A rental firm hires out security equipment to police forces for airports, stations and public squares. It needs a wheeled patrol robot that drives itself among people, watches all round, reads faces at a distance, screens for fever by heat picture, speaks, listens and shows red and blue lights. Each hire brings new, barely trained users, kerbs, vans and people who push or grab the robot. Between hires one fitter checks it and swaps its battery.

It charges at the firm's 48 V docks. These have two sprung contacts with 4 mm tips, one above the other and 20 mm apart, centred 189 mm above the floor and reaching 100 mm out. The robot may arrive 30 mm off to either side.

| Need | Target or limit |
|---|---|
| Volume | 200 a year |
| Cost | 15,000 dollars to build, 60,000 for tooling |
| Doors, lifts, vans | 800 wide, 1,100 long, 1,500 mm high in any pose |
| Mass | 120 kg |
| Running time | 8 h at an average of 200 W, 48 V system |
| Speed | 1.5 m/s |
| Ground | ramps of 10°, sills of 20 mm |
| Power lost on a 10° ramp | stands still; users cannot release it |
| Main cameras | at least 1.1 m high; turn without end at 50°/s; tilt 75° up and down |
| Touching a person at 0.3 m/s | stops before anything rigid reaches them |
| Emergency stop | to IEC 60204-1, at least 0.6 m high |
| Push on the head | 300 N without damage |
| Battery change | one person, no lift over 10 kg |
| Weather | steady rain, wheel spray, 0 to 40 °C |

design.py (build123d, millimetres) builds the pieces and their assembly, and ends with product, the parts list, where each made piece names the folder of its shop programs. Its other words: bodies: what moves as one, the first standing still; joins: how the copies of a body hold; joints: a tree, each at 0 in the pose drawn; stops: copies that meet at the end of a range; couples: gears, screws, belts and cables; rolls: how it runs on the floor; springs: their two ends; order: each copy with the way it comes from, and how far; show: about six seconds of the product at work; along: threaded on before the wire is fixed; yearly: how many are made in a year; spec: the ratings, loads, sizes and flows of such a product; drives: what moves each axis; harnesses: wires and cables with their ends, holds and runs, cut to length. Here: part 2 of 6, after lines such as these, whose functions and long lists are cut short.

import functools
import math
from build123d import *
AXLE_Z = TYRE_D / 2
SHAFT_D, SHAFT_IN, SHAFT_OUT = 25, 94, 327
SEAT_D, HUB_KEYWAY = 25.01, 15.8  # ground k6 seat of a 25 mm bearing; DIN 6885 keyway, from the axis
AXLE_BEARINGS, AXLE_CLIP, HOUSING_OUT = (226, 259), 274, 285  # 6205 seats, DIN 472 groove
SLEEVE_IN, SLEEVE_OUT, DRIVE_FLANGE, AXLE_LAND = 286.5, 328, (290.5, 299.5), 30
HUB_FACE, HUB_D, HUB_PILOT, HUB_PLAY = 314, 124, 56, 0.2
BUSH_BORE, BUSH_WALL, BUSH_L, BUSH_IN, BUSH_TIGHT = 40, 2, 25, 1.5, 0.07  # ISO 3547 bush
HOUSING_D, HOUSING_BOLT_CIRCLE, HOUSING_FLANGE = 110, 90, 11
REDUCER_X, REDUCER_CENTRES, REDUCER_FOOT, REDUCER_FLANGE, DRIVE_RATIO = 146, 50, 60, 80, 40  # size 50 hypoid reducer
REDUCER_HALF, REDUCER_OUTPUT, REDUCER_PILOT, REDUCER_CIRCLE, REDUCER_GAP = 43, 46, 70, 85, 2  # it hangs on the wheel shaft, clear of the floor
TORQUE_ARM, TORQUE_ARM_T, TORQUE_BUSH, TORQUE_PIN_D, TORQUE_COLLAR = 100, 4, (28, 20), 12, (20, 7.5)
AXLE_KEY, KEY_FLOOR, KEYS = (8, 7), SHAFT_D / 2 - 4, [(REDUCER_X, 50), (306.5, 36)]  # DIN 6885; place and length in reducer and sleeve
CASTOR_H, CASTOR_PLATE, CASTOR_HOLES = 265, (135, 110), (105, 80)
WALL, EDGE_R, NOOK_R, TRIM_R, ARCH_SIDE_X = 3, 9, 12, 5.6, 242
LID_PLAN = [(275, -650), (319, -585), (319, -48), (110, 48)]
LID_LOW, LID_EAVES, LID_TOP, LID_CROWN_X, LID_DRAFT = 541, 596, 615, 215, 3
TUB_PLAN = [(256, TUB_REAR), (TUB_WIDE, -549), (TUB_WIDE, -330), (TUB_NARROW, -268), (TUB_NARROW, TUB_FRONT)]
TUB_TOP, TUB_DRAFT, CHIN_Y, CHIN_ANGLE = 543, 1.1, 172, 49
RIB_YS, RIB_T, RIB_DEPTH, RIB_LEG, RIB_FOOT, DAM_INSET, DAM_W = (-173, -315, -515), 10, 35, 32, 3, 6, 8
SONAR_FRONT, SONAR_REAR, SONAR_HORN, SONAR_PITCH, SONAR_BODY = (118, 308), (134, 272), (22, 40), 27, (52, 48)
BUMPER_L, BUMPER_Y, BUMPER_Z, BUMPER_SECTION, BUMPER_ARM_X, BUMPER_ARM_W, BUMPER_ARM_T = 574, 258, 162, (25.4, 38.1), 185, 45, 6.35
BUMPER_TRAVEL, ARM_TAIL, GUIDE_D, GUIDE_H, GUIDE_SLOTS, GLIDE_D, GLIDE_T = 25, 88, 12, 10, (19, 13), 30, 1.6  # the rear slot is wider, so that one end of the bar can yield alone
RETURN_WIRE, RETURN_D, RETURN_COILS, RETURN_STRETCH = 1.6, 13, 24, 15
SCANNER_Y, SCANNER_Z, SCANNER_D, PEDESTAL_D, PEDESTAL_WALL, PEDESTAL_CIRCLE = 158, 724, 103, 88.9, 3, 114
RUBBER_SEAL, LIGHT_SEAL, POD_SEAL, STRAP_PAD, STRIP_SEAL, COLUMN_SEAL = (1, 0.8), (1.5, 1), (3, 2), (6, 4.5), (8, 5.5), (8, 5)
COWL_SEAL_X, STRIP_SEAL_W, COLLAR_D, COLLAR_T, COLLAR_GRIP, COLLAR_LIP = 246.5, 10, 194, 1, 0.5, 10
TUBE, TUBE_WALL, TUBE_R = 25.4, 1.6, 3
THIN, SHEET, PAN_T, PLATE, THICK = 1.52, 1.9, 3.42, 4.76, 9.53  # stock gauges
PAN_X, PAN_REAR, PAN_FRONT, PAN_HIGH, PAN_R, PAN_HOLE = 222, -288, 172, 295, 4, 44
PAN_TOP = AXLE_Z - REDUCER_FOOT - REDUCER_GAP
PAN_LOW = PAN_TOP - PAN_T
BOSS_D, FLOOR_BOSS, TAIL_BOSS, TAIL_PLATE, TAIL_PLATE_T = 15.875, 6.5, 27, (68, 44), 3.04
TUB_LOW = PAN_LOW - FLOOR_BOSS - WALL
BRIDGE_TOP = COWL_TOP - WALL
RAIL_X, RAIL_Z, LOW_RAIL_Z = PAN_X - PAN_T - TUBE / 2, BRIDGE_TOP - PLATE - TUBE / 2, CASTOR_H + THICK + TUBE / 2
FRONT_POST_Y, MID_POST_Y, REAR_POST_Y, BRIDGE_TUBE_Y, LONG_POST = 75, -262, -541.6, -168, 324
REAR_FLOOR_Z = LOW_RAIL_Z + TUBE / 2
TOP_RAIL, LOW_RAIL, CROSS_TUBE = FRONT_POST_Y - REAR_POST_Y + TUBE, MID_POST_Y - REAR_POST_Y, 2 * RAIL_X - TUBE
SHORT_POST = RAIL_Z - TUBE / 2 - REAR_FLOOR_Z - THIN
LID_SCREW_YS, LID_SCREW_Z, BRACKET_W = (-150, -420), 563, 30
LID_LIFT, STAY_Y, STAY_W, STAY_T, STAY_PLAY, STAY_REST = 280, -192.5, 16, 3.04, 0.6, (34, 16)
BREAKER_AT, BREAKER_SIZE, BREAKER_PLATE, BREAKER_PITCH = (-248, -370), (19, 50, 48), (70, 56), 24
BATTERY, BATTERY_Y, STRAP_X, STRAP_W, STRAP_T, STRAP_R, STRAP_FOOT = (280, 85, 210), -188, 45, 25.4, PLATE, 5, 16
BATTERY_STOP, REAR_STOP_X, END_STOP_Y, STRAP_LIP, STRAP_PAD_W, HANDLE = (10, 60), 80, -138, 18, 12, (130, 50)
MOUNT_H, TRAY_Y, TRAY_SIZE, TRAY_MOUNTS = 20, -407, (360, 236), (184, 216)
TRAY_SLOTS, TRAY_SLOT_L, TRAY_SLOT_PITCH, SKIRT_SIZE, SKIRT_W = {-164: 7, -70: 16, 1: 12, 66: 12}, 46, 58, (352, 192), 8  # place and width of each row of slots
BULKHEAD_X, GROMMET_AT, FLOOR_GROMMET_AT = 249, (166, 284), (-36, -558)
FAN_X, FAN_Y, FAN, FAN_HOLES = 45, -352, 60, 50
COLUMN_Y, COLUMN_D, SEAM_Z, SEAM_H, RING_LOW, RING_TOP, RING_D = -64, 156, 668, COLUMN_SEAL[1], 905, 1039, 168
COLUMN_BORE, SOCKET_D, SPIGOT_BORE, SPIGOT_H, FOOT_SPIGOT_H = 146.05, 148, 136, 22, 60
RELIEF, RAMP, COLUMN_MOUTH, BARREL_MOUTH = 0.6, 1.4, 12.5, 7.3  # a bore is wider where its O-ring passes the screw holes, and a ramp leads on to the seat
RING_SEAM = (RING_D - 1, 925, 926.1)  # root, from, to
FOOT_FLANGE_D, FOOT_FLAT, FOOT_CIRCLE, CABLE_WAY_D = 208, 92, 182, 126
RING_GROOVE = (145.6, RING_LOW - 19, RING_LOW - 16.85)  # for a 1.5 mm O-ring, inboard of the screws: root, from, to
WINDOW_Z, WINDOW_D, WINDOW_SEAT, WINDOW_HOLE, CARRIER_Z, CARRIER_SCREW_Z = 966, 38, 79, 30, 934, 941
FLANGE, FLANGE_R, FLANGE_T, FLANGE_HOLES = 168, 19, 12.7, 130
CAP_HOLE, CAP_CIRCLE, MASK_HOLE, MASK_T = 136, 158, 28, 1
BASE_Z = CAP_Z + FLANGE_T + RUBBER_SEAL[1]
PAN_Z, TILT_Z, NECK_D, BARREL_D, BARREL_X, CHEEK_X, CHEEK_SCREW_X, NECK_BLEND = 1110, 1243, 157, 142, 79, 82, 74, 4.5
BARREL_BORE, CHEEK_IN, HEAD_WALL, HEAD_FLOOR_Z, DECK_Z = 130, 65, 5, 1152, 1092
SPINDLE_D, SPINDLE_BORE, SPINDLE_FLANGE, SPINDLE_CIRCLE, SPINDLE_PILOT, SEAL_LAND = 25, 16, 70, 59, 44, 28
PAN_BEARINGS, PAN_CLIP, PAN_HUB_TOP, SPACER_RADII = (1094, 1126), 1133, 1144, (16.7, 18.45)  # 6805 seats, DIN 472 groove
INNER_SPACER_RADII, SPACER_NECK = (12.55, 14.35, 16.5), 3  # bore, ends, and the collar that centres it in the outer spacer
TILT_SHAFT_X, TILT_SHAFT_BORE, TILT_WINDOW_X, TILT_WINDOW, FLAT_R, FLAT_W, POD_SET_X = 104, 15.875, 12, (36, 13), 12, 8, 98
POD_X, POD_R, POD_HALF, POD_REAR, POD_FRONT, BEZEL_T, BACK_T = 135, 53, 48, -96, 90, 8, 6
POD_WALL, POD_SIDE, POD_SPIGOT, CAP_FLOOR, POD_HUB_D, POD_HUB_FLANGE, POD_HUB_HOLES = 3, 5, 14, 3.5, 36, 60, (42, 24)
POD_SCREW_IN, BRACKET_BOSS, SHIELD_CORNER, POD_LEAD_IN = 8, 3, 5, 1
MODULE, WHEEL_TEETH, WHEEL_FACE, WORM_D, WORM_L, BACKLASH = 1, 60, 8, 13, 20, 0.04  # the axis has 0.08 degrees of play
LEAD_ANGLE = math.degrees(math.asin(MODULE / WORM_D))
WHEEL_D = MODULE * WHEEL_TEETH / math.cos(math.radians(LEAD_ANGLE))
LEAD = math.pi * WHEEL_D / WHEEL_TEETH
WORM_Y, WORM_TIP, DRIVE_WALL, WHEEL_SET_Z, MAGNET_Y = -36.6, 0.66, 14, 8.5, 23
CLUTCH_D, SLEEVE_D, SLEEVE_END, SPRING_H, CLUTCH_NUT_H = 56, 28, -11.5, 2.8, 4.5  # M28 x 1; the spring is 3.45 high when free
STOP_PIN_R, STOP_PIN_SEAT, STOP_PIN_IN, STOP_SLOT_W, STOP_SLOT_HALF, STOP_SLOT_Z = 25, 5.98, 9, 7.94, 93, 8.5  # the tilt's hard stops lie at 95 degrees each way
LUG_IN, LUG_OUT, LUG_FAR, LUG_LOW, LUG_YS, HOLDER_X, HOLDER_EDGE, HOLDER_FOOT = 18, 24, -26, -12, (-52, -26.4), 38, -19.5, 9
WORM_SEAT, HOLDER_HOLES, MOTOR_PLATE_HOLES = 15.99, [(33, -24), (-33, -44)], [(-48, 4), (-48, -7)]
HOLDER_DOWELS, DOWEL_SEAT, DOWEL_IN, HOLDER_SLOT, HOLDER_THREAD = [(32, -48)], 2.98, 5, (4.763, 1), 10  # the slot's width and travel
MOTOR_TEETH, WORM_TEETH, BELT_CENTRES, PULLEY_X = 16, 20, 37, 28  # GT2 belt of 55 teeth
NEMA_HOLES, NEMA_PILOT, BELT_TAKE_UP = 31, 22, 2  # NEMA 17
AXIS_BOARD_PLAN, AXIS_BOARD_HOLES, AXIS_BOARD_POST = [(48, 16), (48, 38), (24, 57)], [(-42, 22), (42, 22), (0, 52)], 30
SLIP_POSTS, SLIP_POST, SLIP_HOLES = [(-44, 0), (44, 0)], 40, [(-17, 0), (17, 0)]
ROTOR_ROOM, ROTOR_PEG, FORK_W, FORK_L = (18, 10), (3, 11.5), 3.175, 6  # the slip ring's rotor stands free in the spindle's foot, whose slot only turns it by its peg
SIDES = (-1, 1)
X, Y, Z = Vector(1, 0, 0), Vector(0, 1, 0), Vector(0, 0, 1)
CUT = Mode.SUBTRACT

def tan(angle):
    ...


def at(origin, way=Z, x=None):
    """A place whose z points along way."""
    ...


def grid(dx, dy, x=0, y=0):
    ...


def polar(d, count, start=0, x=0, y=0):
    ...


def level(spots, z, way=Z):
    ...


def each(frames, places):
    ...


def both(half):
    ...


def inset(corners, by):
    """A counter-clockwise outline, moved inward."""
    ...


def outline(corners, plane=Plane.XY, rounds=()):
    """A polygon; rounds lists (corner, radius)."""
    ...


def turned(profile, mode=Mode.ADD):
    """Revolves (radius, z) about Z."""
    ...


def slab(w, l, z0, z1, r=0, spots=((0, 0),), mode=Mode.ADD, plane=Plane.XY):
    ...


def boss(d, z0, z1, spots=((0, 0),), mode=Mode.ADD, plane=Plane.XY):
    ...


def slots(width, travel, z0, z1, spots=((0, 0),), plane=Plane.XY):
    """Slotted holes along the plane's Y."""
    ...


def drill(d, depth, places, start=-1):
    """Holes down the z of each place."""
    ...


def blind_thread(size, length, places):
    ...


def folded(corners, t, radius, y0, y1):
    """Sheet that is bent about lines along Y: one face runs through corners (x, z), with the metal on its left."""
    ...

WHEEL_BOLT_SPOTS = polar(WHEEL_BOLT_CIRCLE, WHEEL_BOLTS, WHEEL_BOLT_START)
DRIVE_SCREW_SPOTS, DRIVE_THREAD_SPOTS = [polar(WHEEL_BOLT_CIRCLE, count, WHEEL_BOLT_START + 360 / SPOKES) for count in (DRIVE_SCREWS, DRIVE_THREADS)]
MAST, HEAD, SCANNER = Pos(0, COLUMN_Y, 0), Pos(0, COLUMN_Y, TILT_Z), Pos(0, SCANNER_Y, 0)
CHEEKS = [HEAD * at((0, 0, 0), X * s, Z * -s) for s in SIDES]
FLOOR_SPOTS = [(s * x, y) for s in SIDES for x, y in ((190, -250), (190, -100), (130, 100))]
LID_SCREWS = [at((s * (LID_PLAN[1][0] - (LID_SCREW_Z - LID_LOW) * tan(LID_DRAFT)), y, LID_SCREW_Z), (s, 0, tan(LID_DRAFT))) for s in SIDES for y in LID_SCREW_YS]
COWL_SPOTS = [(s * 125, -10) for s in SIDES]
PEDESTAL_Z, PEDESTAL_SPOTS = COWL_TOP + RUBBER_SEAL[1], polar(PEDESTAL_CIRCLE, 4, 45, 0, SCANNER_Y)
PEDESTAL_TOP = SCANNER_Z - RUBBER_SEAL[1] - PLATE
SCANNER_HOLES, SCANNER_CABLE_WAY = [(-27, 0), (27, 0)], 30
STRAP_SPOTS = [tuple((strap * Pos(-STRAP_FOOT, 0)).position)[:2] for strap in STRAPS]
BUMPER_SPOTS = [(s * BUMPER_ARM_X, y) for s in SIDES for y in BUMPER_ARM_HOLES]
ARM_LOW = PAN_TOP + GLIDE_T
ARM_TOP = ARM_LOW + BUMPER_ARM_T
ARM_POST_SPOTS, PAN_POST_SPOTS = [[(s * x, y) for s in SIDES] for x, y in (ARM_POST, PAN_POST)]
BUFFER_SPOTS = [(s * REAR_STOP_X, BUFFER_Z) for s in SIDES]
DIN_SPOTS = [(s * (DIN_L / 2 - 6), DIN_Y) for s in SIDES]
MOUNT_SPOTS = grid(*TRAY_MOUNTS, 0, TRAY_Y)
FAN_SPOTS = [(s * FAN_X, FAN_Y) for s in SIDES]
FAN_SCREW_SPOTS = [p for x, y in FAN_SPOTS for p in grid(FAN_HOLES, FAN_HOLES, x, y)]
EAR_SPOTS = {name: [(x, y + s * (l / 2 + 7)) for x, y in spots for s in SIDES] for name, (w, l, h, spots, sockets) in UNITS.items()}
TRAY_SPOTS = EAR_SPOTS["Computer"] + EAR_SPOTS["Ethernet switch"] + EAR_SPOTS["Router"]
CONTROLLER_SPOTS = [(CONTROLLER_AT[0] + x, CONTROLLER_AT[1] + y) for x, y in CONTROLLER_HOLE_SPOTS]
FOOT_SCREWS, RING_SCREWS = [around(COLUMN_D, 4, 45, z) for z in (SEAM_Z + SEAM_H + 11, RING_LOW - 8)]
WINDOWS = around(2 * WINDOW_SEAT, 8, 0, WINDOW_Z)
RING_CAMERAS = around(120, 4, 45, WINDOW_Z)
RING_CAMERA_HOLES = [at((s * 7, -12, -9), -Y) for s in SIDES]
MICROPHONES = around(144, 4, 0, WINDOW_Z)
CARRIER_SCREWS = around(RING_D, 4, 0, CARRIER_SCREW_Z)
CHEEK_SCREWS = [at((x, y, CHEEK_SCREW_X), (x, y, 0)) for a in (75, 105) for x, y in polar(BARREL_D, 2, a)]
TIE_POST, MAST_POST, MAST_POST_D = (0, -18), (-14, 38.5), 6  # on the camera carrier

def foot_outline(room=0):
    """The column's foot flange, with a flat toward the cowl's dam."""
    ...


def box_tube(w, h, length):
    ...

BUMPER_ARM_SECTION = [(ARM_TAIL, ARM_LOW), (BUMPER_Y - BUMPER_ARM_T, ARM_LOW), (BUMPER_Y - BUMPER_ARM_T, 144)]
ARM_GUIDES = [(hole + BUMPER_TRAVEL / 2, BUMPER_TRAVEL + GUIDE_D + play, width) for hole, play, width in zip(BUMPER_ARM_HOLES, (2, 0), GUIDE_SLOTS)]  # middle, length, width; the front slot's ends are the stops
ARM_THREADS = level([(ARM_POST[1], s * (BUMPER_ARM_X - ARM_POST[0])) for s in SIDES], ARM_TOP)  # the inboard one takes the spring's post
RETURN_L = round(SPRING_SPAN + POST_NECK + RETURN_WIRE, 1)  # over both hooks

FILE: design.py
def make_bumper_arm():
    with BuildPart() as arm:
        folded(BUMPER_ARM_SECTION, BUMPER_ARM_T, 9, -BUMPER_ARM_W / 2, BUMPER_ARM_W / 2)
        for middle, length, width in ARM_GUIDES:
            slab(length, width, ARM_LOW, ARM_TOP, GUIDE_D / 2, [(middle, 0)], CUT)
        drill(4, BUMPER_ARM_T, ARM_THREADS)
    return arm.part


def make_bumper_spring():  # a tension spring, hooked on a post at each end
    return make_ring(RETURN_D, RETURN_D - 2 * RETURN_WIRE, RETURN_L)


# Frame
PAN_SECTION = [(-PAN_X, PAN_HIGH), (-PAN_X, PAN_LOW), (PAN_X, PAN_LOW), (PAN_X, PAN_HIGH)]
PAN_HOLES = {5.4: EAR_SPOTS["Servo driver"] + DIN_SPOTS + PAN_POST_SPOTS, 8.7: STRAP_SPOTS + BUMPER_SPOTS, 6: FLOOR_SPOTS}  # M4 and M6 clinch nuts, run-out for the bosses' tap
PAN_WALL_HOLES = {PAN_HOLE: 0, TORQUE_PIN_D + 0.2: -TORQUE_ARM}  # y of each, level with the axle
FOOT_SPOTS = polar(FOOT_CIRCLE, 6, 0, 0, COLUMN_Y)
BRIDGE_THREADS = {4: PEDESTAL_SPOTS, 5: COWL_SPOTS}
BRACKET_SECTION = [(PAN_X - PAN_T + PLATE, 512), (PAN_X - PAN_T + PLATE, 546), *[(LID_PLAN[1][0] - WALL - (z - LID_LOW) * tan(LID_DRAFT), z) for z in (546, 574)]]
STRAP_TOP = BATTERY[2] + STRAP_PAD[1]
STRAP_SECTION = [(-STRAP_FOOT - 10, 0), (0, 0), (0, STRAP_TOP), (STRAP_LIP, STRAP_TOP)]
TRAY_SECTION = both([(-TRAY_SIZE[0] / 2, 14), (-TRAY_SIZE[0] / 2, -SHEET)])
TRAY_SLOT_YS = [TRAY_Y + k * TRAY_SLOT_PITCH for k in (-1, 0, 1)]
STAY_X, STAY_REACH, STAY_RISE = RAIL_X - TUBE / 2 - 1 - STAY_T / 2, STAY_Y - RIB_YS[1], TUBE / 2 + RIB_FOOT + LID_LIFT
STAY_L, STAY_LEAN = round(math.hypot(STAY_REACH, STAY_RISE)), math.degrees(math.atan2(STAY_REACH, STAY_RISE))


def make_chassis_pan():
    with BuildPart() as pan:
        folded(PAN_SECTION, PAN_T, PAN_R, PAN_REAR, PAN_FRONT)
        for size, y in PAN_WALL_HOLES.items():
            boss(size, -PAN_X, PAN_X, [(y, AXLE_Z)], CUT, Plane.YZ)
        for size, spots in PAN_HOLES.items():
            drill(size, 5, level(spots, PAN_TOP))
    return pan.part


def make_long_post():
    return box_tube(TUBE, TUBE, LONG_POST)


def make_short_post():
    return box_tube(TUBE, TUBE, SHORT_POST)


STAY_HOLE = at((TUBE / 2, 0, STAY_Y - REAR_POST_Y + TUBE / 2), X)


def make_top_rail():
    with BuildPart() as rail:
        add(box_tube(TUBE, TUBE, TOP_RAIL))
        drill(5.2, TUBE + 1, [STAY_HOLE])
    return rail.part


def make_low_rail():
    return box_tube(TUBE, TUBE, LOW_RAIL)


def make_cross_tube():
    return box_tube(TUBE, TUBE, CROSS_TUBE)


def make_axle_pad():
    with BuildPart() as pad:
        boss(HOUSING_D + 2, 0, THICK)
        boss(63.5, 0, THICK, mode=CUT)
        boss(8, 0, THICK, polar(HOUSING_BOLT_CIRCLE, 4, 45), CUT)
    return pad.part


def make_castor_pad():
    with BuildPart() as pad:
        slab(CASTOR_PLATE[0] - 6, CASTOR_PLATE[1], 0, THICK, 10)
        boss(10, 0, THICK, grid(*CASTOR_HOLES), CUT)
    return pad.part


FLOOR_SEAL_Z = REAR_FLOOR_Z + 2.5


def inside_tub(by):
    """The tub's inner outline at the rear floor, moved inward."""
    return outline(inset(both(TUB_PLAN), WALL + by - (FLOOR_SEAL_Z - TUB_LOW) * tan(TUB_DRAFT)))


def make_floor_seal(x0, x1):  # stuck in the tub, where the rear floor's edge presses it; it keeps the castors' spray from the tray
    with BuildPart() as seal:
        extrude(inside_tub(0), STRIP_SEAL_W / 2, both=True)
        extrude(inside_tub(STRIP_SEAL[0]), STRIP_SEAL_W, both=True, mode=CUT)
        slab(x1 - x0, 400, -STRIP_SEAL_W, STRIP_SEAL_W, spots=[((x0 + x1) / 2, PAN_REAR - THIN - 200)], mode=Mode.INTERSECT)
    return seal.part


def make_rear_floor():
    with BuildPart() as floor:
        extrude(inside_tub(STRIP_SEAL[1]), THIN)
        slab(600, 600, 0, THIN, spots=[(0, PAN_REAR - THIN + 300)], mode=CUT)
        slab(14, 22, 0, THIN, 2, [(s * SONAR_REAR[0], -580) for s in SIDES], CUT)  # the sonars' plugs stand here
        boss(16, 0, THIN, [FLOOR_GROMMET_AT], CUT)
        boss(FAN - 4, 0, THIN, FAN_SPOTS, CUT)
        boss(4.5, 0, THIN, FAN_SCREW_SPOTS, CUT)
        boss(6.6, 0, THIN, MOUNT_SPOTS, CUT)
    return floor.part


def make_bulkhead():  # keeps the castors' spray from the battery
    with BuildPart() as bulkhead:
        extrude(outline(both([(BULKHEAD_X - 6, TUB_LOW + 5), (BULKHEAD_X, TUB_LOW + 11), (BULKHEAD_X, REAR_FLOOR_Z + THIN)])), THIN)
        slab(TUBE + 0.6, 2 * TUBE + 0.6, 0, THIN, 2, [(s * RAIL_X, REAR_FLOOR_Z) for s in SIDES], CUT)
        boss(16, 0, THIN, [GROMMET_AT], CUT)
        boss(6.6, 0, THIN, BUFFER_SPOTS, CUT)
    return bulkhead.part


def make_bridge():
    with BuildPart() as bridge:
        plan = both([(140, BRIDGE_TUBE_Y - 5), (140, FRONT_POST_Y + 5), (52, FRONT_POST_Y + 5), (52, SCANNER_Y + 49)])
        extrude(outline(plan, rounds=[(p, 6) for p in plan]), PLATE)
        boss(CABLE_WAY_D, 0, PLATE, [(0, COLUMN_Y)], CUT)
        boss(40, 0, PLATE, [(0, SCANNER_Y)], CUT)
        boss(10.5, 0, PLATE, FOOT_SPOTS, CUT)  # DIN 929 weld nuts, M8
        for size, spots in BRIDGE_THREADS.items():
            boss(size, 0, PLATE, spots, CUT)
    return bridge.part


def weld_boss(length):
    with BuildPart() as stud:
        turned([(2.5, 0), (7.5, 0), (7.5, length - 0.5), (7, length), (2.5, length)])
    return stud.part


def make_floor_boss():
    return weld_boss(FLOOR_BOSS)


def make_tail_boss():
    with BuildPart() as stud:
        turned([(0, 0), (7.5, 0), (7.5, TAIL_BOSS - 0.5), (7, TAIL_BOSS), (0, TAIL_BOSS)])
        blind_thread(5, 12, [Pos(0, 0, TAIL_BOSS)])
    return stud.part


def make_tail_plate():  # laps the corner of short post and cross tube, and carries two tail bosses
    with BuildPart() as plate:
        slab(*TAIL_PLATE, 0, TAIL_PLATE_T, 4)
    return plate.part


def make_lid_bracket():
    with BuildPart() as bracket:
        folded(BRACKET_SECTION, PLATE, 5, -BRACKET_W / 2, BRACKET_W / 2)
        drill(6.4, 9, [Pos(0, -LID_SCREW_YS[-1], 0) * LID_SCREWS[-1]])  # M5 clinch nut
    return bracket.part


def make_lid_stay():  # it leans back toward the raised lid's centre of mass; its fork then stands upright and takes the leg of the middle rib, and the column takes the thrust
    with BuildSketch() as blank:
        Circle(STAY_W / 2)
        Rectangle(STAY_L, STAY_W, align=(Align.MIN, Align.CENTER))
        with Locations(Pos(STAY_L, 0) * Rot(0, 0, STAY_LEAN)):
            Circle(TUBE / 2)
            Rectangle(TUBE, RIB_T + STAY_PLAY, align=(Align.MIN, Align.CENTER), mode=CUT)
        fillet(blank.vertices().sort_by(Axis.X)[-2:], 2)
        Circle(5.3 / 2, mode=CUT)
    with BuildPart() as stay:
        extrude(blank.sketch, STAY_T)
    return stay.part


def make_stay_rest():
    with BuildPart() as rest:
        slab(*STAY_REST, 0, SHEET, 3)
    return rest.part


def make_breaker_plate():  # under the left top rail, where a hand reaches it below the raised lid
    with BuildPart() as plate:
        slab(*BREAKER_PLATE, 0, SHEET, 4, [(BREAKER_PLATE[0] / 2 - 18, 0)])
        boss(12.5, 0, SHEET, mode=CUT)
    return plate.part


def make_battery_strap():  # the front pair stays in place; the pair at the ends holds both modules, and comes off to free them
    with BuildPart() as strap:
        folded(STRAP_SECTION, STRAP_T, STRAP_R, -STRAP_W / 2, STRAP_W / 2)
        boss(6.6, 0, STRAP_T, [(-STRAP_FOOT, 0)], CUT)
    return strap.part


def make_battery_stop():  # two stand behind the rear module, and one 1 mm from each end of the front one
    with BuildPart() as stop:
        slab(*BATTERY_STOP, 0, THICK, 2)
    return stop.part


def make_strap_pad():
    with BuildPart() as pad:
        slab(STRAP_PAD_W, STRAP_W, 0, STRAP_PAD[0])
    return pad.part


def make_stop_pad():  # on each rear stop, it presses both modules against the front straps
    with BuildPart() as pad:
        slab(STRAP_PAD[0], BATTERY_STOP[1] - 10, 0, 9)
    return pad.part


def make_tray():
    with BuildPart() as tray:
        folded(TRAY_SECTION, SHEET, 2, TRAY_Y - TRAY_SIZE[1] / 2, TRAY_Y + TRAY_SIZE[1] / 2)
        boss(6.6, -SHEET, 0, MOUNT_SPOTS, CUT)
        boss(5.4, -SHEET, 0, TRAY_SPOTS, CUT)  # M4 clinch nuts
        boss(4.2, -SHEET, 0, CONTROLLER_SPOTS, CUT)  # M3 clinch standoffs
        for x, width in TRAY_SLOTS.items():  # the fans draw their air down the ribs of the units
            slots(width, TRAY_SLOT_L - width, -SHEET, 0, [(x, y) for y in TRAY_SLOT_YS])
    return tray.part


def make_tray_skirt():  # closes the gap under the tray, so that the fans' air can only come through its slots
    with BuildPart() as skirt:
        slab(*SKIRT_SIZE, 0, MOUNT_H + 1, SKIRT_W + 2)
        slab(*[size - 2 * SKIRT_W for size in SKIRT_SIZE], 0, MOUNT_H + 1, 2, mode=CUT)
    return skirt.part


# Axles: z is the distance from the robot's middle
PAD_FACE, PAN_INSIDE, ARM_FACE = PAN_X + THICK, PAN_X - PAN_T, REDUCER_X + REDUCER_HALF
HUB_IN, HUB_OUT, HUB_BORE = DRIVE_FLANGE[1], SLEEVE_OUT - HUB_PLAY, BUSH_BORE + 2 * BUSH_WALL
REDUCER_CLIPS = [(23.9, z, z + 1.3) for z in (REDUCER_X - REDUCER_OUTPUT - 1.3, REDUCER_X + REDUCER_OUTPUT)]  # DIN 471 grooves: root, from, to
SHAFT_INNER = [(10, SHAFT_IN), (12.49, SHAFT_IN + 2.5), (12.49, AXLE_BEARINGS[0] - 3), (SEAT_D / 2, AXLE_BEARINGS[0] - 2), (SEAT_D / 2, AXLE_BEARINGS[0] + 15), (15.5, AXLE_BEARINGS[0] + 15)]
SHAFT_OUTER = [(11.5, SHAFT_OUT), (12.49, SHAFT_OUT - 1), (12.49, SLEEVE_IN), (SEAT_D / 2, SLEEVE_IN - 1), (SEAT_D / 2, AXLE_BEARINGS[1]), (15.5, AXLE_BEARINGS[1])]
HOUSING_INNER = [(30, PAN_X + 0.5), (31, PAN_X + 1.5), (31, PAD_FACE), (HOUSING_D / 2, PAD_FACE)]
HOUSING_OUTER = [(33, HOUSING_OUT), (34, HOUSING_OUT - 1), (34, PAD_FACE + HOUSING_FLANGE), (HOUSING_D / 2, PAD_FACE + HOUSING_FLANGE)]
HOUSING_BORE = [(26.5, HOUSING_OUT), (26, HOUSING_OUT - 1), (26, AXLE_BEARINGS[0]), (23, AXLE_BEARINGS[0]), (23, PAN_X + 0.5)]
SLEEVE_INNER = [(19.5, SLEEVE_IN), (20, SLEEVE_IN + 0.5), (20, DRIVE_FLANGE[0]), (HUB_D / 2, DRIVE_FLANGE[0])]
SLEEVE_OUTER = [(BUSH_BORE / 2 - 0.6, SLEEVE_OUT), (BUSH_BORE / 2 - 0.02, SLEEVE_OUT - 1.5), (BUSH_BORE / 2 - 0.02, DRIVE_FLANGE[1]), (HUB_D / 2, DRIVE_FLANGE[1])]
SLEEVE_MOUTH = [(SHAFT_D / 2 + 0.4, SLEEVE_IN), (SHAFT_D / 2, SLEEVE_IN + 0.4)]
HUB_MOUTH = [(HUB_BORE / 2 + 1, HUB_IN), (HUB_BORE / 2, HUB_IN + 1)]
HUB_OUTER = [(HUB_PILOT / 2 - 1, HUB_OUT), (HUB_PILOT / 2 - 0.05, HUB_OUT - 1), (HUB_PILOT / 2 - 0.05, HUB_FACE), (HUB_D / 2, HUB_FACE)]
TORQUE_PIN_R, TORQUE_COLLAR_Z = TORQUE_PIN_D / 2 - 0.02, PAN_INSIDE - TORQUE_COLLAR[1]
TORQUE_PIN_NOSE = [(TORQUE_PIN_R - 1, ARM_FACE - 2), (TORQUE_PIN_R, ARM_FACE - 1), (TORQUE_PIN_R, TORQUE_COLLAR_Z), (TORQUE_COLLAR[0] / 2, TORQUE_COLLAR_Z)]
TORQUE_PIN_FOOT = [(TORQUE_PIN_R - 0.5, PAN_X), (TORQUE_PIN_R, PAN_X - 0.5), (TORQUE_PIN_R, PAN_INSIDE), (TORQUE_COLLAR[0] / 2, PAN_INSIDE)]


def ring_groove(root, low, high):
    turned([(root / 2, low), (root / 2 + 2, low), (root / 2 + 2, high), (root / 2, high)], CUT)


def make_wheel_shaft():
    with BuildPart() as shaft:
        turned([(0, SHAFT_IN), *SHAFT_INNER, *SHAFT_OUTER[::-1], (0, SHAFT_OUT)])
        for clip in REDUCER_CLIPS:
            ring_groove(*clip)
        for place, length in KEYS:
            with BuildSketch(Plane.YZ.offset(KEY_FLOOR)):
                with Locations((0, place)):
                    SlotOverall(length, AXLE_KEY[0], rotation=90)
            extrude(amount=AXLE_KEY[1], mode=CUT)
        blind_thread(8, 20, [Pos(0, 0, SHAFT_OUT)])
    return shaft.part


def make_axle_housing():
    with BuildPart() as housing:
        turned([*HOUSING_INNER, *HOUSING_OUTER[::-1], *HOUSING_BORE])
        boss(55, AXLE_CLIP, AXLE_CLIP + 2.15, mode=CUT)
        boss(9, PAD_FACE, PAD_FACE + HOUSING_FLANGE, polar(HOUSING_BOLT_CIRCLE, 4, 45), CUT)
    return housing.part


def make_drive_sleeve():  # keyed to the shaft, with 68 MPa on the key at the peak torque; two screws of 14 kN clamp the hub to its flange, which holds 210 N m
    with BuildPart() as sleeve:
        turned([*SLEEVE_MOUTH[::-1], *SLEEVE_INNER, *SLEEVE_OUTER[::-1], (SHAFT_D / 2, SLEEVE_OUT)])
        slab(HUB_KEYWAY, AXLE_KEY[0], SLEEVE_IN, SLEEVE_OUT, spots=[(HUB_KEYWAY / 2, 0)], mode=CUT)  # DIN 6885 keyway
        boss(8, *DRIVE_FLANGE, DRIVE_THREAD_SPOTS, CUT)
    return sleeve.part


def make_wheel_hub():  # only when a fitter takes both drive screws out does it run free on the sleeve, so that a dead robot can be pushed
    with BuildPart() as hub:
        turned([*HUB_MOUTH[::-1], (HUB_D / 2, HUB_IN), *HUB_OUTER[::-1], (HUB_BORE / 2, HUB_OUT)])
        boss(8, HUB_IN, HUB_FACE, WHEEL_BOLT_SPOTS, CUT)
        boss(9, HUB_IN, HUB_FACE, DRIVE_SCREW_SPOTS, CUT)
    return hub.part


def make_torque_pin():  # welded in the pan's wall, it takes the reducer's torque through a rubber bush
    with BuildPart() as pin:
        turned([(0, TORQUE_PIN_NOSE[0][1]), *TORQUE_PIN_NOSE, *TORQUE_PIN_FOOT[::-1], (0, PAN_X)])
    return pin.part


# Column: z is the height above the floor
FOOT_LOW, FOOT_TOP = BRIDGE_TOP + THICK, SEAM_Z + SEAM_H + FOOT_SPIGOT_H
SPIGOT_R = SOCKET_D / 2 - 0.05
FOOT_OUTER = [(SPIGOT_R - 1, FOOT_TOP), (SPIGOT_R, FOOT_TOP - 1), (SPIGOT_R, SEAM_Z), (COLUMN_D / 2, SEAM_Z)]
FOOT_BORE = [(73, FOOT_LOW), (73, SEAM_Z - 25), (SPIGOT_BORE / 2, SEAM_Z - 20)]
RING_STEP = [(SPIGOT_R, RING_LOW - COLUMN_MOUTH), (SPIGOT_R + RELIEF, RING_LOW - COLUMN_MOUTH + 1), (SPIGOT_R + RELIEF, RING_LOW)]
RING_OUTER = [(SPIGOT_R - 1, RING_LOW - SPIGOT_H), (SPIGOT_R, RING_LOW - SPIGOT_H + 1), *RING_STEP, (COLUMN_D / 2 + 1, RING_LOW), (RING_D / 2, RING_LOW + 11)]
FOOT_CONE = [(r, FOOT_TOP - 1 + SPIGOT_R - r) for r in (SOCKET_D / 2, COLUMN_BORE / 2)]  # the column stands here, on the chamfer of the foot's spigot
LOWER_SOCKET = [(SOCKET_D / 2 + 0.5, SEAM_Z + SEAM_H), (SOCKET_D / 2, SEAM_Z + SEAM_H + 0.5), *FOOT_CONE]
UPPER_SOCKET = [(SOCKET_D / 2 + RELIEF + 0.5, RING_LOW), (SOCKET_D / 2 + RELIEF, RING_LOW - 0.5), (SOCKET_D / 2 + RELIEF, RING_LOW - COLUMN_MOUTH), (SOCKET_D / 2, RING_LOW - COLUMN_MOUTH - RAMP),
                (SOCKET_D / 2, RING_LOW - SPIGOT_H - 1), (COLUMN_BORE / 2, RING_LOW - SPIGOT_H - 2)]
RING_BORE = [(SOCKET_D / 2 + 0.5, RING_TOP), (SOCKET_D / 2, RING_TOP - 0.5), (SOCKET_D / 2, CARRIER_Z), (SPIGOT_BORE / 2, CARRIER_Z)]


def countersink(size, places):
    """For an ISO 10642 head."""
    with Locations(*places):
        Cone(0, 1.12 * size + 0.3, 1.12 * size + 0.3, align=(Align.CENTER, Align.CENTER, Align.MAX), mode=CUT)


def make_foot_flange():
    with BuildPart() as flange:
        extrude(foot_outline(), THICK)
        boss(CABLE_WAY_D, 0, THICK, mode=CUT)
        boss(9, 0, THICK, polar(FOOT_CIRCLE, 6), CUT)
    return flange.part


def make_column_foot():
    with BuildPart() as foot:
        turned([*FOOT_OUTER, (COLUMN_D / 2, FOOT_LOW), *FOOT_BORE, (SPIGOT_BORE / 2, FOOT_TOP)])
        drill(4, 12, FOOT_SCREWS)
    return foot.part


def make_column_gasket():
    return make_ring(COLUMN_D - 0.4, SOCKET_D, COLUMN_SEAL[0])


def make_column():
    with BuildPart() as column:
        turned([(COLUMN_D / 2, SEAM_Z + SEAM_H), (COLUMN_D / 2, RING_LOW), *UPPER_SOCKET, *LOWER_SOCKET[::-1]])
        drill(4.5, 8, FOOT_SCREWS + RING_SCREWS)
        countersink(4, FOOT_SCREWS + RING_SCREWS)
    return column.part


def make_camera_ring():
    with BuildPart() as ring:
        turned([*RING_OUTER, (RING_D / 2, RING_TOP), *RING_BORE, (SPIGOT_BORE / 2, RING_LOW - SPIGOT_H)])
        ring_groove(*RING_GROOVE)
        ring_groove(*RING_SEAM)
        drill(WINDOW_D, 0, WINDOWS, -8)
        drill(WINDOW_HOLE, 9, WINDOWS)
        drill(3.4, 12, CARRIER_SCREWS)
        drill(4, 12, RING_SCREWS)
        blind_thread(4, 10, level(polar(CAP_CIRCLE, 4, 30), RING_TOP))
    return ring.part


def make_window_mask():  # black adhesive foam that holds and seals a ring camera's glass, and leaves it 109 degrees
    return make_ring(WINDOW_D - 0.4, MASK_HOLE, MASK_T)


def make_ring_gasket():
    with BuildPart() as gasket:
        add(make_ring(RING_D - 1, SOCKET_D, RUBBER_SEAL[0]))
        boss(4.5, 0, RUBBER_SEAL[0], polar(CAP_CIRCLE, 4, 30), CUT)
    return gasket.part


def make_base_gasket():
    with BuildPart() as gasket:
        slab(FLANGE - 1, FLANGE - 1, 0, RUBBER_SEAL[0], FLANGE_R)
        boss(CAP_HOLE + 4, 0, RUBBER_SEAL[0], mode=CUT)
        boss(6.6, 0, RUBBER_SEAL[0], grid(FLANGE_HOLES, FLANGE_HOLES), CUT)
    return gasket.part


def make_pedestal_gasket():
    with BuildPart() as gasket:
        add(make_ring(PEDESTAL_CIRCLE + 9, PEDESTAL_D, RUBBER_SEAL[0]))
        boss(4.5, 0, RUBBER_SEAL[0], polar(PEDESTAL_CIRCLE, 4, 45), CUT)
    return gasket.part

def make_ring_cap():
    with BuildPart() as cap:
        slab(FLANGE, FLANGE, 0, FLANGE_T, FLANGE_R)
        boss(CAP_HOLE, 0, FLANGE_T, mode=CUT)
        boss(6, 0, FLANGE_T, grid(FLANGE_HOLES, FLANGE_HOLES), CUT)
        boss(4.5, 0, FLANGE_T, polar(CAP_CIRCLE, 4, 30), CUT)
        countersink(4, level(polar(CAP_CIRCLE, 4, 30), FLANGE_T))
    return cap.part


def make_camera_carrier():
    with BuildPart() as carrier:
        r = SOCKET_D / 2 - 0.2
        turned([(38, CARRIER_Z), (r - 1, CARRIER_Z), (r, CARRIER_Z + 1), (r, 984), (r - 2, 984), (r - 2, CARRIER_Z + 2.5), (38, CARRIER_Z + 2.5)])
        for place in CARRIER_SCREWS:
            slab(10, 10, -19, -11.5, spots=[(0, -1)], plane=Plane(place))
        slab(80, 5, CARRIER_Z, CARRIER_Z + 5, spots=[TIE_POST])
        boss(4.5, CARRIER_Z, CARRIER_Z + 18, [TIE_POST])
        boss(MAST_POST_D, CARRIER_Z + 1, CARRIER_Z + 18, [MAST_POST])
        for place in RING_CAMERAS:
            slab(22, 18, -13, -5, spots=[(0, -21)], plane=Plane(place))
            boss(26, 4, 16, mode=CUT, plane=Plane(place))
        for place in MICROPHONES:
            boss(19, -10, 0.5, plane=Plane(place))
        drill(14.2, 11, MICROPHONES, -3)
        drill(3.4, 0, each(RING_CAMERAS, RING_CAMERA_HOLES), -21)
        drill(2.3, 20, CARRIER_SCREWS)
    return carrier.part


def make_pedestal_foot():
    with BuildPart() as foot:
        boss(PEDESTAL_CIRCLE + 11, 0, PLATE)
        boss(76, 0, PLATE, mode=CUT)
        boss(4.5, 0, PLATE, polar(PEDESTAL_CIRCLE, 4, 45), CUT)
    return foot.part


def make_pedestal_tube():
    with BuildPart() as tube:
        boss(PEDESTAL_D, 0, PEDESTAL_TOP - PEDESTAL_Z - PLATE)
        boss(PEDESTAL_D - 2 * PEDESTAL_WALL, 0, SCANNER_Z, mode=CUT)
    return tube.part


def scanner_seat(thickness):
    with BuildPart() as seat:
        boss(SCANNER_D, 0, thickness)
        boss(SCANNER_CABLE_WAY, 0, thickness, mode=CUT)
        boss(5.5, 0, thickness, SCANNER_HOLES, CUT)
    return seat.part


def make_pedestal_top():
    return scanner_seat(PLATE)


def make_scanner_gasket():  # keeps the rain out of the pedestal
    return scanner_seat(RUBBER_SEAL[0])


# Head
BASE_TOP = PAN_Z - 1.5
BASE_OUTER = [(24, PAN_HUB_TOP), (25, PAN_HUB_TOP - 1), (25, DECK_Z + 17.5), (26, BASE_TOP), (NECK_D / 2 - 1, BASE_TOP), (NECK_D / 2, BASE_TOP - 1), (NECK_D / 2, BASE_Z + FLANGE_T)]
BASE_BORE = [(20.5, PAN_HUB_TOP), (20, PAN_HUB_TOP - 1), (20, PAN_HUB_TOP - 7), (19, PAN_HUB_TOP - 7), (18.5, PAN_HUB_TOP - 7.5), (18.5, PAN_BEARINGS[0]), (17, PAN_BEARINGS[0]), (17, DECK_Z)]
BASE_ROOM = [(72, BASE_Z), (71, BASE_Z + 1), (71, DECK_Z - 2), (69, DECK_Z)]
SPINDLE_LOW, SPINDLE_CLIP = DECK_Z - SLIP_POST + 2, DECK_Z - DRIVE_WALL + SLEEVE_END
KEY_HOLES = [at((-NECK_D / 2, 0, DECK_Z - DRIVE_WALL + WHEEL_SET_Z), -X)]  # a straight key reaches the clutch's set screw
SPINDLE_STEM = [(12, SPINDLE_LOW), (12.49, SPINDLE_LOW + 1), (12.49, DECK_Z + 1), (SEAT_D / 2, DECK_Z + 2), (SEAT_D / 2, PAN_CLIP), (13.7, PAN_CLIP), (SEAL_LAND / 2, PAN_CLIP + 1), (SEAL_LAND / 2, HEAD_FLOOR_Z - 5),
                (SPINDLE_FLANGE / 2, HEAD_FLOOR_Z - 5)]
SPINDLE_TOP = [(SPINDLE_PILOT / 2 - 0.5, HEAD_FLOOR_Z + 3), (SPINDLE_PILOT / 2 - 0.02, HEAD_FLOOR_Z + 2.5), (SPINDLE_PILOT / 2 - 0.02, HEAD_FLOOR_Z), (SPINDLE_FLANGE / 2, HEAD_FLOOR_Z)]
SPINDLE_MOUTH = [(SPINDLE_BORE / 2 + 2, HEAD_FLOOR_Z + 3), (SPINDLE_BORE / 2, HEAD_FLOOR_Z + 1)]
SPACER_L = PAN_BEARINGS[1] - PAN_BEARINGS[0] - 7
INNER_SPACER_MOUTH = [(INNER_SPACER_RADII[0] + 0.3, 0), (INNER_SPACER_RADII[0], 0.3)]
INNER_SPACER_END = [(INNER_SPACER_RADII[1], 0), (INNER_SPACER_RADII[1], SPACER_NECK), (INNER_SPACER_RADII[2], SPACER_NECK)]
NECK_LOW, NECK_FLOOR = PAN_Z - TILT_Z, HEAD_FLOOR_Z - TILT_Z
NECK_OUTER = [(NECK_D / 2, NECK_LOW), (NECK_D / 2, NECK_FLOOR - 12), (76, NECK_FLOOR - 7), (67.5, -10)]
NECK_SKIRT = [(73, NECK_LOW), (73, NECK_FLOOR - 15), (70.5, NECK_FLOOR - 8), (69.5, NECK_FLOOR - 1), (66.5, NECK_FLOOR + 2), (40, NECK_FLOOR + 2)]
NECK_ROOM = [(66, NECK_FLOOR + 8), (68.5, NECK_FLOOR + 11), (62, -10)]
MOUTH_R, MOUTH_X = BARREL_BORE / 2 + RELIEF, BARREL_X - BARREL_MOUTH
BARREL_SEAT = [(MOUTH_R + 0.5, BARREL_X), (MOUTH_R, BARREL_X - 1), (MOUTH_R, MOUTH_X), (BARREL_BORE / 2, MOUTH_X - RAMP)]
CHEEK_OUTER = [(BARREL_BORE / 2 - 1, CHEEK_IN), (BARREL_BORE / 2 - 0.03, CHEEK_IN + 1), (BARREL_BORE / 2 - 0.03, MOUTH_X - 0.6), (MOUTH_R - 0.05, MOUTH_X), (MOUTH_R - 0.05, BARREL_X), (BARREL_D / 2, BARREL_X)]
CHEEK_THREADS = each(CHEEK_SCREWS, [Pos(0, 0, MOUTH_R - BARREL_D / 2)])
CHEEK_FACE = [(BARREL_D / 2 - 2, CHEEK_X), (BARREL_D / 2, CHEEK_X - 2)]
CHEEK_BORE = [(20.5, CHEEK_X), (20, CHEEK_X - 1), (20, CHEEK_X - 7), (19, CHEEK_X - 7), (18.49, CHEEK_X - 7.5), (18.49, CHEEK_IN + 2), (17, CHEEK_IN + 2), (17, CHEEK_IN)]
CHEEK_GROOVE = (127.6, 67.5, 69.65)  # for a 1.5 mm O-ring, inboard of the screws: root, from, to
POD_IN, BRACKET_FACE = POD_X - POD_HALF, POD_FRONT - BRACKET_BOSS
POD_HUB_GROOVE = (33.6, POD_IN + 1.5, POD_IN + 3.65)  # for a 1.5 mm O-ring
POD_HUB_INNER = [(13.7, CHEEK_IN + 9), (SEAL_LAND / 2, CHEEK_IN + 10), (SEAL_LAND / 2, CHEEK_X + 1), (POD_HUB_FLANGE / 2, CHEEK_X + 1)]
POD_HUB_OUTER = [(POD_HUB_D / 2 - 1, TILT_SHAFT_X), (POD_HUB_D / 2 - 0.05, TILT_SHAFT_X - 1), (POD_HUB_D / 2 - 0.05, POD_IN), (POD_HUB_FLANGE / 2, POD_IN)]
CLUTCH_NOSE = [(13.7, DRIVE_WALL + 2), (14, DRIVE_WALL + 1.7), (14, DRIVE_WALL - 1), (CLUTCH_D / 2, DRIVE_WALL - 1)]
CLUTCH_SLEEVE = [(SLEEVE_D / 2 - 0.6, SLEEVE_END), (SLEEVE_D / 2 - 0.02, SLEEVE_END + 0.6), (SLEEVE_D / 2 - 0.02, WHEEL_FACE / 2), (CLUTCH_D / 2, WHEEL_FACE / 2)]
CLUTCH_SET, CLUTCH_NUT_Z = at((-CLUTCH_D / 2, 0, WHEEL_SET_Z), -X), -WHEEL_FACE / 2 - SPRING_H - CLUTCH_NUT_H
WORM_FAR = [(2.2, -LUG_OUT), (2.5, -LUG_OUT + 0.3), (2.5, -LUG_OUT + 5), (4, -LUG_OUT + 5), (4, -WORM_L / 2 - 2), (5, -WORM_L / 2 - 2), (WORM_D / 2 + MODULE, -WORM_L / 2)]
WORM_NEAR = [(2.2, PULLEY_X + 15), (2.49, PULLEY_X + 14.7), (2.49, LUG_OUT + 1), (2.5, LUG_OUT), *[(r, -z) for r, z in WORM_FAR[2:]]]


def make_pan_base():
    with BuildPart() as base:
        slab(FLANGE, FLANGE, BASE_Z, BASE_Z + FLANGE_T, FLANGE_R)
        turned([(0, PAN_HUB_TOP), *BASE_OUTER, (0, BASE_Z + FLANGE_T)])
        turned([(0, PAN_HUB_TOP), *BASE_BORE, *BASE_ROOM[::-1], (0, BASE_Z)], CUT)
        boss(39, PAN_CLIP, PAN_CLIP + 1.6, mode=CUT)
        boss(6.6, BASE_Z, BASE_Z + FLANGE_T, grid(FLANGE_HOLES, FLANGE_HOLES), CUT)
        blind_thread(4, HOLDER_THREAD, level(HOLDER_HOLES, DECK_Z, -Z))
        blind_thread(3, 8, level(AXIS_BOARD_HOLES + SLIP_POSTS, DECK_Z, -Z))
        drill(DOWEL_SEAT, DOWEL_IN + 1, level(HOLDER_DOWELS, DECK_Z, -Z))
        drill(6, 15, KEY_HOLES)
    return base.part


def make_pan_spindle():
    with BuildPart() as spindle:
        turned([*SPINDLE_STEM, *SPINDLE_TOP[::-1], *SPINDLE_MOUTH, (SPINDLE_BORE / 2, SPINDLE_LOW)])
        turned([(11.95, SPINDLE_CLIP), (13, SPINDLE_CLIP), (13, SPINDLE_CLIP - 1.3), (11.95, SPINDLE_CLIP - 1.3)], CUT)  # DIN 471 groove
        slab(20, FLAT_W, -FLAT_R - 2, -FLAT_R, spots=[(0, DECK_Z - DRIVE_WALL + WHEEL_SET_Z)], mode=CUT, plane=Plane.YZ)
        boss(4.5, HEAD_FLOOR_Z - 5, HEAD_FLOOR_Z, polar(SPINDLE_CIRCLE, 4, 45), CUT)
        boss(ROTOR_ROOM[0], SPINDLE_LOW, SPINDLE_LOW + ROTOR_ROOM[1], mode=CUT)
        slots(FORK_W, 2 * FORK_L, -SPINDLE_D / 2, 0, [(0, SPINDLE_LOW)], Plane.YZ)
    return spindle.part


def make_bearing_spacer():
    with BuildPart() as spacer:
        inner, outer = SPACER_RADII
        turned([(inner, 0), (outer, 0), (outer, SPACER_L), (inner, SPACER_L)])
    return spacer.part


def make_inner_spacer():  # as long as the outer one within 0.02: the press force goes from inner ring to inner ring, and the pair keeps its own play
    with BuildPart() as spacer:
        half = [*INNER_SPACER_MOUTH[::-1], *INNER_SPACER_END]
        turned(half + [(r, SPACER_L - z) for r, z in half[::-1]])
    return spacer.part


def barrel(half, mode=Mode.ADD, point=0):
    """Revolves (radius, x) and its mirror image about X; the ends rise to a point for draft."""
    corners = [(x, r) for r, x in half]
    revolve(outline(both([(corners[0][0] + point, 0), *corners]), Plane.XZ), Axis.X, mode=mode)


def head_outside():
    with BuildPart() as head:
        barrel([(BARREL_D / 2, BARREL_X)])
        turned([(0, NECK_LOW), *NECK_OUTER, (0, -10)])
        fillet(head.edges().filter_by(GeomType.BSPLINE), NECK_BLEND)
    return head.part


def make_head_housing():
    with BuildPart() as housing:
        add(head_outside())
        barrel([*BARREL_SEAT, (BARREL_BORE / 2, CHEEK_IN - 2), (BARREL_D / 2 - HEAD_WALL, CHEEK_IN - 4)], CUT)
        turned([(0, NECK_LOW), *NECK_SKIRT, (38, NECK_FLOOR), (SPINDLE_PILOT / 2, NECK_FLOOR), (SPINDLE_PILOT / 2, NECK_FLOOR + 8), *NECK_ROOM, (0, -10)], CUT)
        boss(4, NECK_FLOOR, NECK_FLOOR + 8, polar(SPINDLE_CIRCLE, 4, 45), CUT)
        drill(3.4, 8, each([HEAD.inverse() * c for c in CHEEKS], CHEEK_SCREWS))
    return housing.part


def make_idle_cheek():
    with BuildPart() as cheek:
        turned([*CHEEK_OUTER, *CHEEK_FACE[::-1], *CHEEK_BORE])
        ring_groove(*CHEEK_GROOVE)
        blind_thread(3, 8, CHEEK_THREADS)
    return cheek.part


def make_drive_cheek():
    with BuildPart() as cheek:
        add(make_idle_cheek())
        blind_thread(4, HOLDER_THREAD, level(HOLDER_HOLES, CHEEK_IN, -Z))
        blind_thread(3, 8, level(AXIS_BOARD_HOLES, CHEEK_IN, -Z))
        drill(STOP_PIN_SEAT, STOP_PIN_IN + 1, level([(STOP_PIN_R, 0)], CHEEK_IN, -Z))
        drill(DOWEL_SEAT, DOWEL_IN + 1, level(HOLDER_DOWELS, CHEEK_IN, -Z))
    return cheek.part


TILT_SHAFT_END = [(12, TILT_SHAFT_X), (12.49, TILT_SHAFT_X - 1)]
TILT_FLAT_X = DRIVE_WALL - CHEEK_IN - WHEEL_SET_Z


def make_tilt_shaft():  # x points down
    with BuildPart() as shaft:
        half = [(TILT_SHAFT_BORE / 2, TILT_SHAFT_X - 1), (TILT_SHAFT_BORE / 2 + 1, TILT_SHAFT_X), *TILT_SHAFT_END]
        turned(half + [(r, -z) for r, z in half[::-1]])
        slab(*TILT_WINDOW[::-1], 0, 14, 6, [(0, TILT_WINDOW_X)], CUT, Plane.YZ)
        slab(20, FLAT_W, FLAT_R, 14, spots=[(0, TILT_FLAT_X)], mode=CUT, plane=Plane.YZ)
        slab(20, FLAT_W, FLAT_R, 14, spots=[(0, s * POD_SET_X) for s in SIDES], mode=CUT, plane=Plane.XZ)
    return shaft.part


def make_pod_hub():
    with BuildPart() as hub:
        turned([(12.5, CHEEK_IN + 9.3), (12.8, CHEEK_IN + 9), *POD_HUB_INNER, *POD_HUB_OUTER[::-1], (12.5, TILT_SHAFT_X)])
        ring_groove(*POD_HUB_GROOVE)
        holes = level(grid(*POD_HUB_HOLES[::-1]), CHEEK_X + 1, -Z)
        drill(3.4, 5, holes)
        countersink(3, holes)
        drill(5, 7, [at((0, -POD_HUB_D / 2, POD_SET_X), -Y)])
    return hub.part


def make_worm_wheel():  # mesh and clutch faces run in MoS2 grease; it is hobbed straight through, without a throat
    r, pressure = WHEEL_D / 2, math.atan(tan(20) / math.cos(math.radians(LEAD_ANGLE)))
    twist = math.degrees(WHEEL_FACE * tan(LEAD_ANGLE) / r)

    def flank(radius, middle, side):
        roll = math.acos(r * math.cos(pressure) / radius)
        angle = middle + side * ((LEAD / 2 - BACKLASH) / WHEEL_D + math.tan(pressure) - pressure - math.tan(roll) + roll)
        return radius * math.cos(angle), radius * math.sin(angle)

    with BuildSketch(Plane.XY.offset(-WHEEL_FACE / 2)) as teeth:
        with BuildLine():
            radii, step = (r - 1.25 * MODULE, r, r + MODULE), 2 * math.pi / WHEEL_TEETH
            for middle in (k * step - math.radians(twist / 2) for k in range(WHEEL_TEETH)):
                for side in SIDES:
                    ThreePointArc(*[flank(radius, middle, side) for radius in radii])
                Line(flank(radii[2], middle, -1), flank(radii[2], middle, 1))
                Line(flank(radii[0], middle, 1), flank(radii[0], middle + step, -1))
        make_face()
    with BuildPart() as wheel:
        add(Solid.extrude_linear_with_rotation(teeth.sketch.face(), (0, 0, 0), (0, 0, WHEEL_FACE), twist))
        boss(SLEEVE_D, -WHEEL_FACE, WHEEL_FACE, mode=CUT)
    return wheel.part


def make_clutch_hub():
    with BuildPart() as hub:
        turned([(SPINDLE_D / 2, DRIVE_WALL + 2), *CLUTCH_NOSE, *CLUTCH_SLEEVE[::-1], (SPINDLE_D / 2, SLEEVE_END)])
        with BuildSketch(Plane.XY.offset(STOP_SLOT_Z)):  # the tilt's stop pin runs here; the pan has none
            with BuildLine(mode=Mode.PRIVATE) as track:
                CenterArc((0, 0), STOP_PIN_R, -STOP_SLOT_HALF, 2 * STOP_SLOT_HALF)
            SlotArc(track.line.edge(), STOP_SLOT_W)
        extrude(amount=DRIVE_WALL, mode=CUT)
        drill(5, 17, [CLUTCH_SET])
    return hub.part


def make_clutch_nut():  # it sets the slip and carries the home magnet, which so stays true to the shaft
    with BuildPart() as nut:
        add(make_ring(CLUTCH_D, SLEEVE_D, CLUTCH_NUT_H))
        boss(6.1, 0, 3, polar(2 * MAGNET_Y, 4), CUT)  # for a pin spanner; the one that ends nearest to home takes the magnet
    return nut.part


def make_worm():
    root, top = WORM_D / 2 - 1.25 * MODULE, WORM_D / 2 + 1.2 * MODULE
    wide = WORM_TIP / 2 + (top - root) * tan(20)
    section = outline([(root, -WORM_TIP / 2), (top, -wide), (top, wide), (root, WORM_TIP / 2)], Plane.XZ)
    with BuildPart() as groove:
        with BuildLine() as turn:
            Helix(LEAD, LEAD, WORM_D / 2)
        sweep(section, turn.line, is_frenet=True)
    with BuildPart() as worm:
        turned([(0, WORM_FAR[0][1]), *WORM_FAR, *WORM_NEAR[::-1], (0, WORM_NEAR[0][1])])
        for k in range(-4, 4):
            with Locations((0, 0, k * LEAD)):
                add(groove.part, mode=CUT)
        slab(6, 5, 2, 3, spots=[(0, PULLEY_X + 3)], mode=CUT, plane=Plane.YZ)
    return worm.part


def make_worm_holder():
    with BuildPart() as holder:
        slab(2 * HOLDER_X, HOLDER_EDGE - LUG_YS[0], HOLDER_FOOT, DRIVE_WALL, 4, [(0, (HOLDER_EDGE + LUG_YS[0]) / 2)])
        slab(2 * LUG_OUT, 20, HOLDER_FOOT, DRIVE_WALL, 6, [(0, LUG_YS[1] + 10)], CUT)
        boss(CLUTCH_D + 2, HOLDER_FOOT, DRIVE_WALL, mode=CUT)
        for a, b in ((LUG_FAR, -LUG_IN), (LUG_IN, LUG_OUT)):
            slab(b - a, LUG_YS[1] - LUG_YS[0], LUG_LOW, HOLDER_FOOT, spots=[((a + b) / 2, sum(LUG_YS) / 2)])
        boss(WORM_SEAT, -LUG_OUT, LUG_OUT, [(WORM_Y, 0)], CUT, Plane.YZ)  # 625 seats
        boss(13, LUG_FAR, -LUG_OUT, [(WORM_Y, 0)], CUT, Plane.YZ)
        boss(3, LUG_IN, LUG_OUT, MOTOR_PLATE_HOLES, CUT, Plane.YZ)
        boss(4.8, HOLDER_FOOT, DRIVE_WALL, HOLDER_HOLES[:1], CUT)
        slots(*HOLDER_SLOT, HOLDER_FOOT, DRIVE_WALL, HOLDER_HOLES[1:])
        boss(3, HOLDER_FOOT, DRIVE_WALL, HOLDER_DOWELS, CUT)
    return holder.part


def make_motor_plate():  # it also keeps the worm's bearing in
    with BuildPart() as plate:
        plan = [(-21, -21), (21, -21), (21, 22), (11, 30), (11, BELT_CENTRES + 8.6), (-21, BELT_CENTRES + 8.6)]
        extrude(outline(plan, rounds=[(p, 2) for p in plan]), SHEET)
        slots(NEMA_PILOT + 0.6, BELT_TAKE_UP, 0, SHEET)
        boss(12.5, 0, SHEET, [(0, BELT_CENTRES)], CUT)
        slots(3.4, BELT_TAKE_UP, 0, SHEET, grid(NEMA_HOLES, NEMA_HOLES))
        boss(3.4, 0, SHEET, [(y - WORM_Y, z + BELT_CENTRES) for y, z in MOTOR_PLATE_HOLES], CUT)
    return plate.part


def make_slip_ring_plate():
    with BuildPart() as plate:
        slab(100, 26, 0, PAN_T, 5)
        boss(ROTOR_ROOM[0], 0, PAN_T, mode=CUT)
        slab(ROTOR_PEG[1] + 1, ROTOR_PEG[0] + 2, 0, PAN_T, 1, [(-ROTOR_PEG[1] / 2, 0)], CUT)  # lets the rotor's peg through
        boss(3.6, 0, PAN_T, SLIP_POSTS, CUT)
        boss(3, 0, PAN_T, SLIP_HOLES, CUT)
    return plate.part


def pod_section(radius, half, y0, y1, mode=Mode.ADD, taper=0):
    """A circle with two flats, drawn out along Y; with taper it narrows toward y1."""
    with BuildSketch(Plane((0, y0, 0), X, Y * (y1 - y0))) as sketch:
        Circle(radius)
        Rectangle(2 * half, 3 * radius, mode=Mode.INTERSECT)
    extrude(sketch.sketch, abs(y1 - y0), taper=taper, mode=mode)
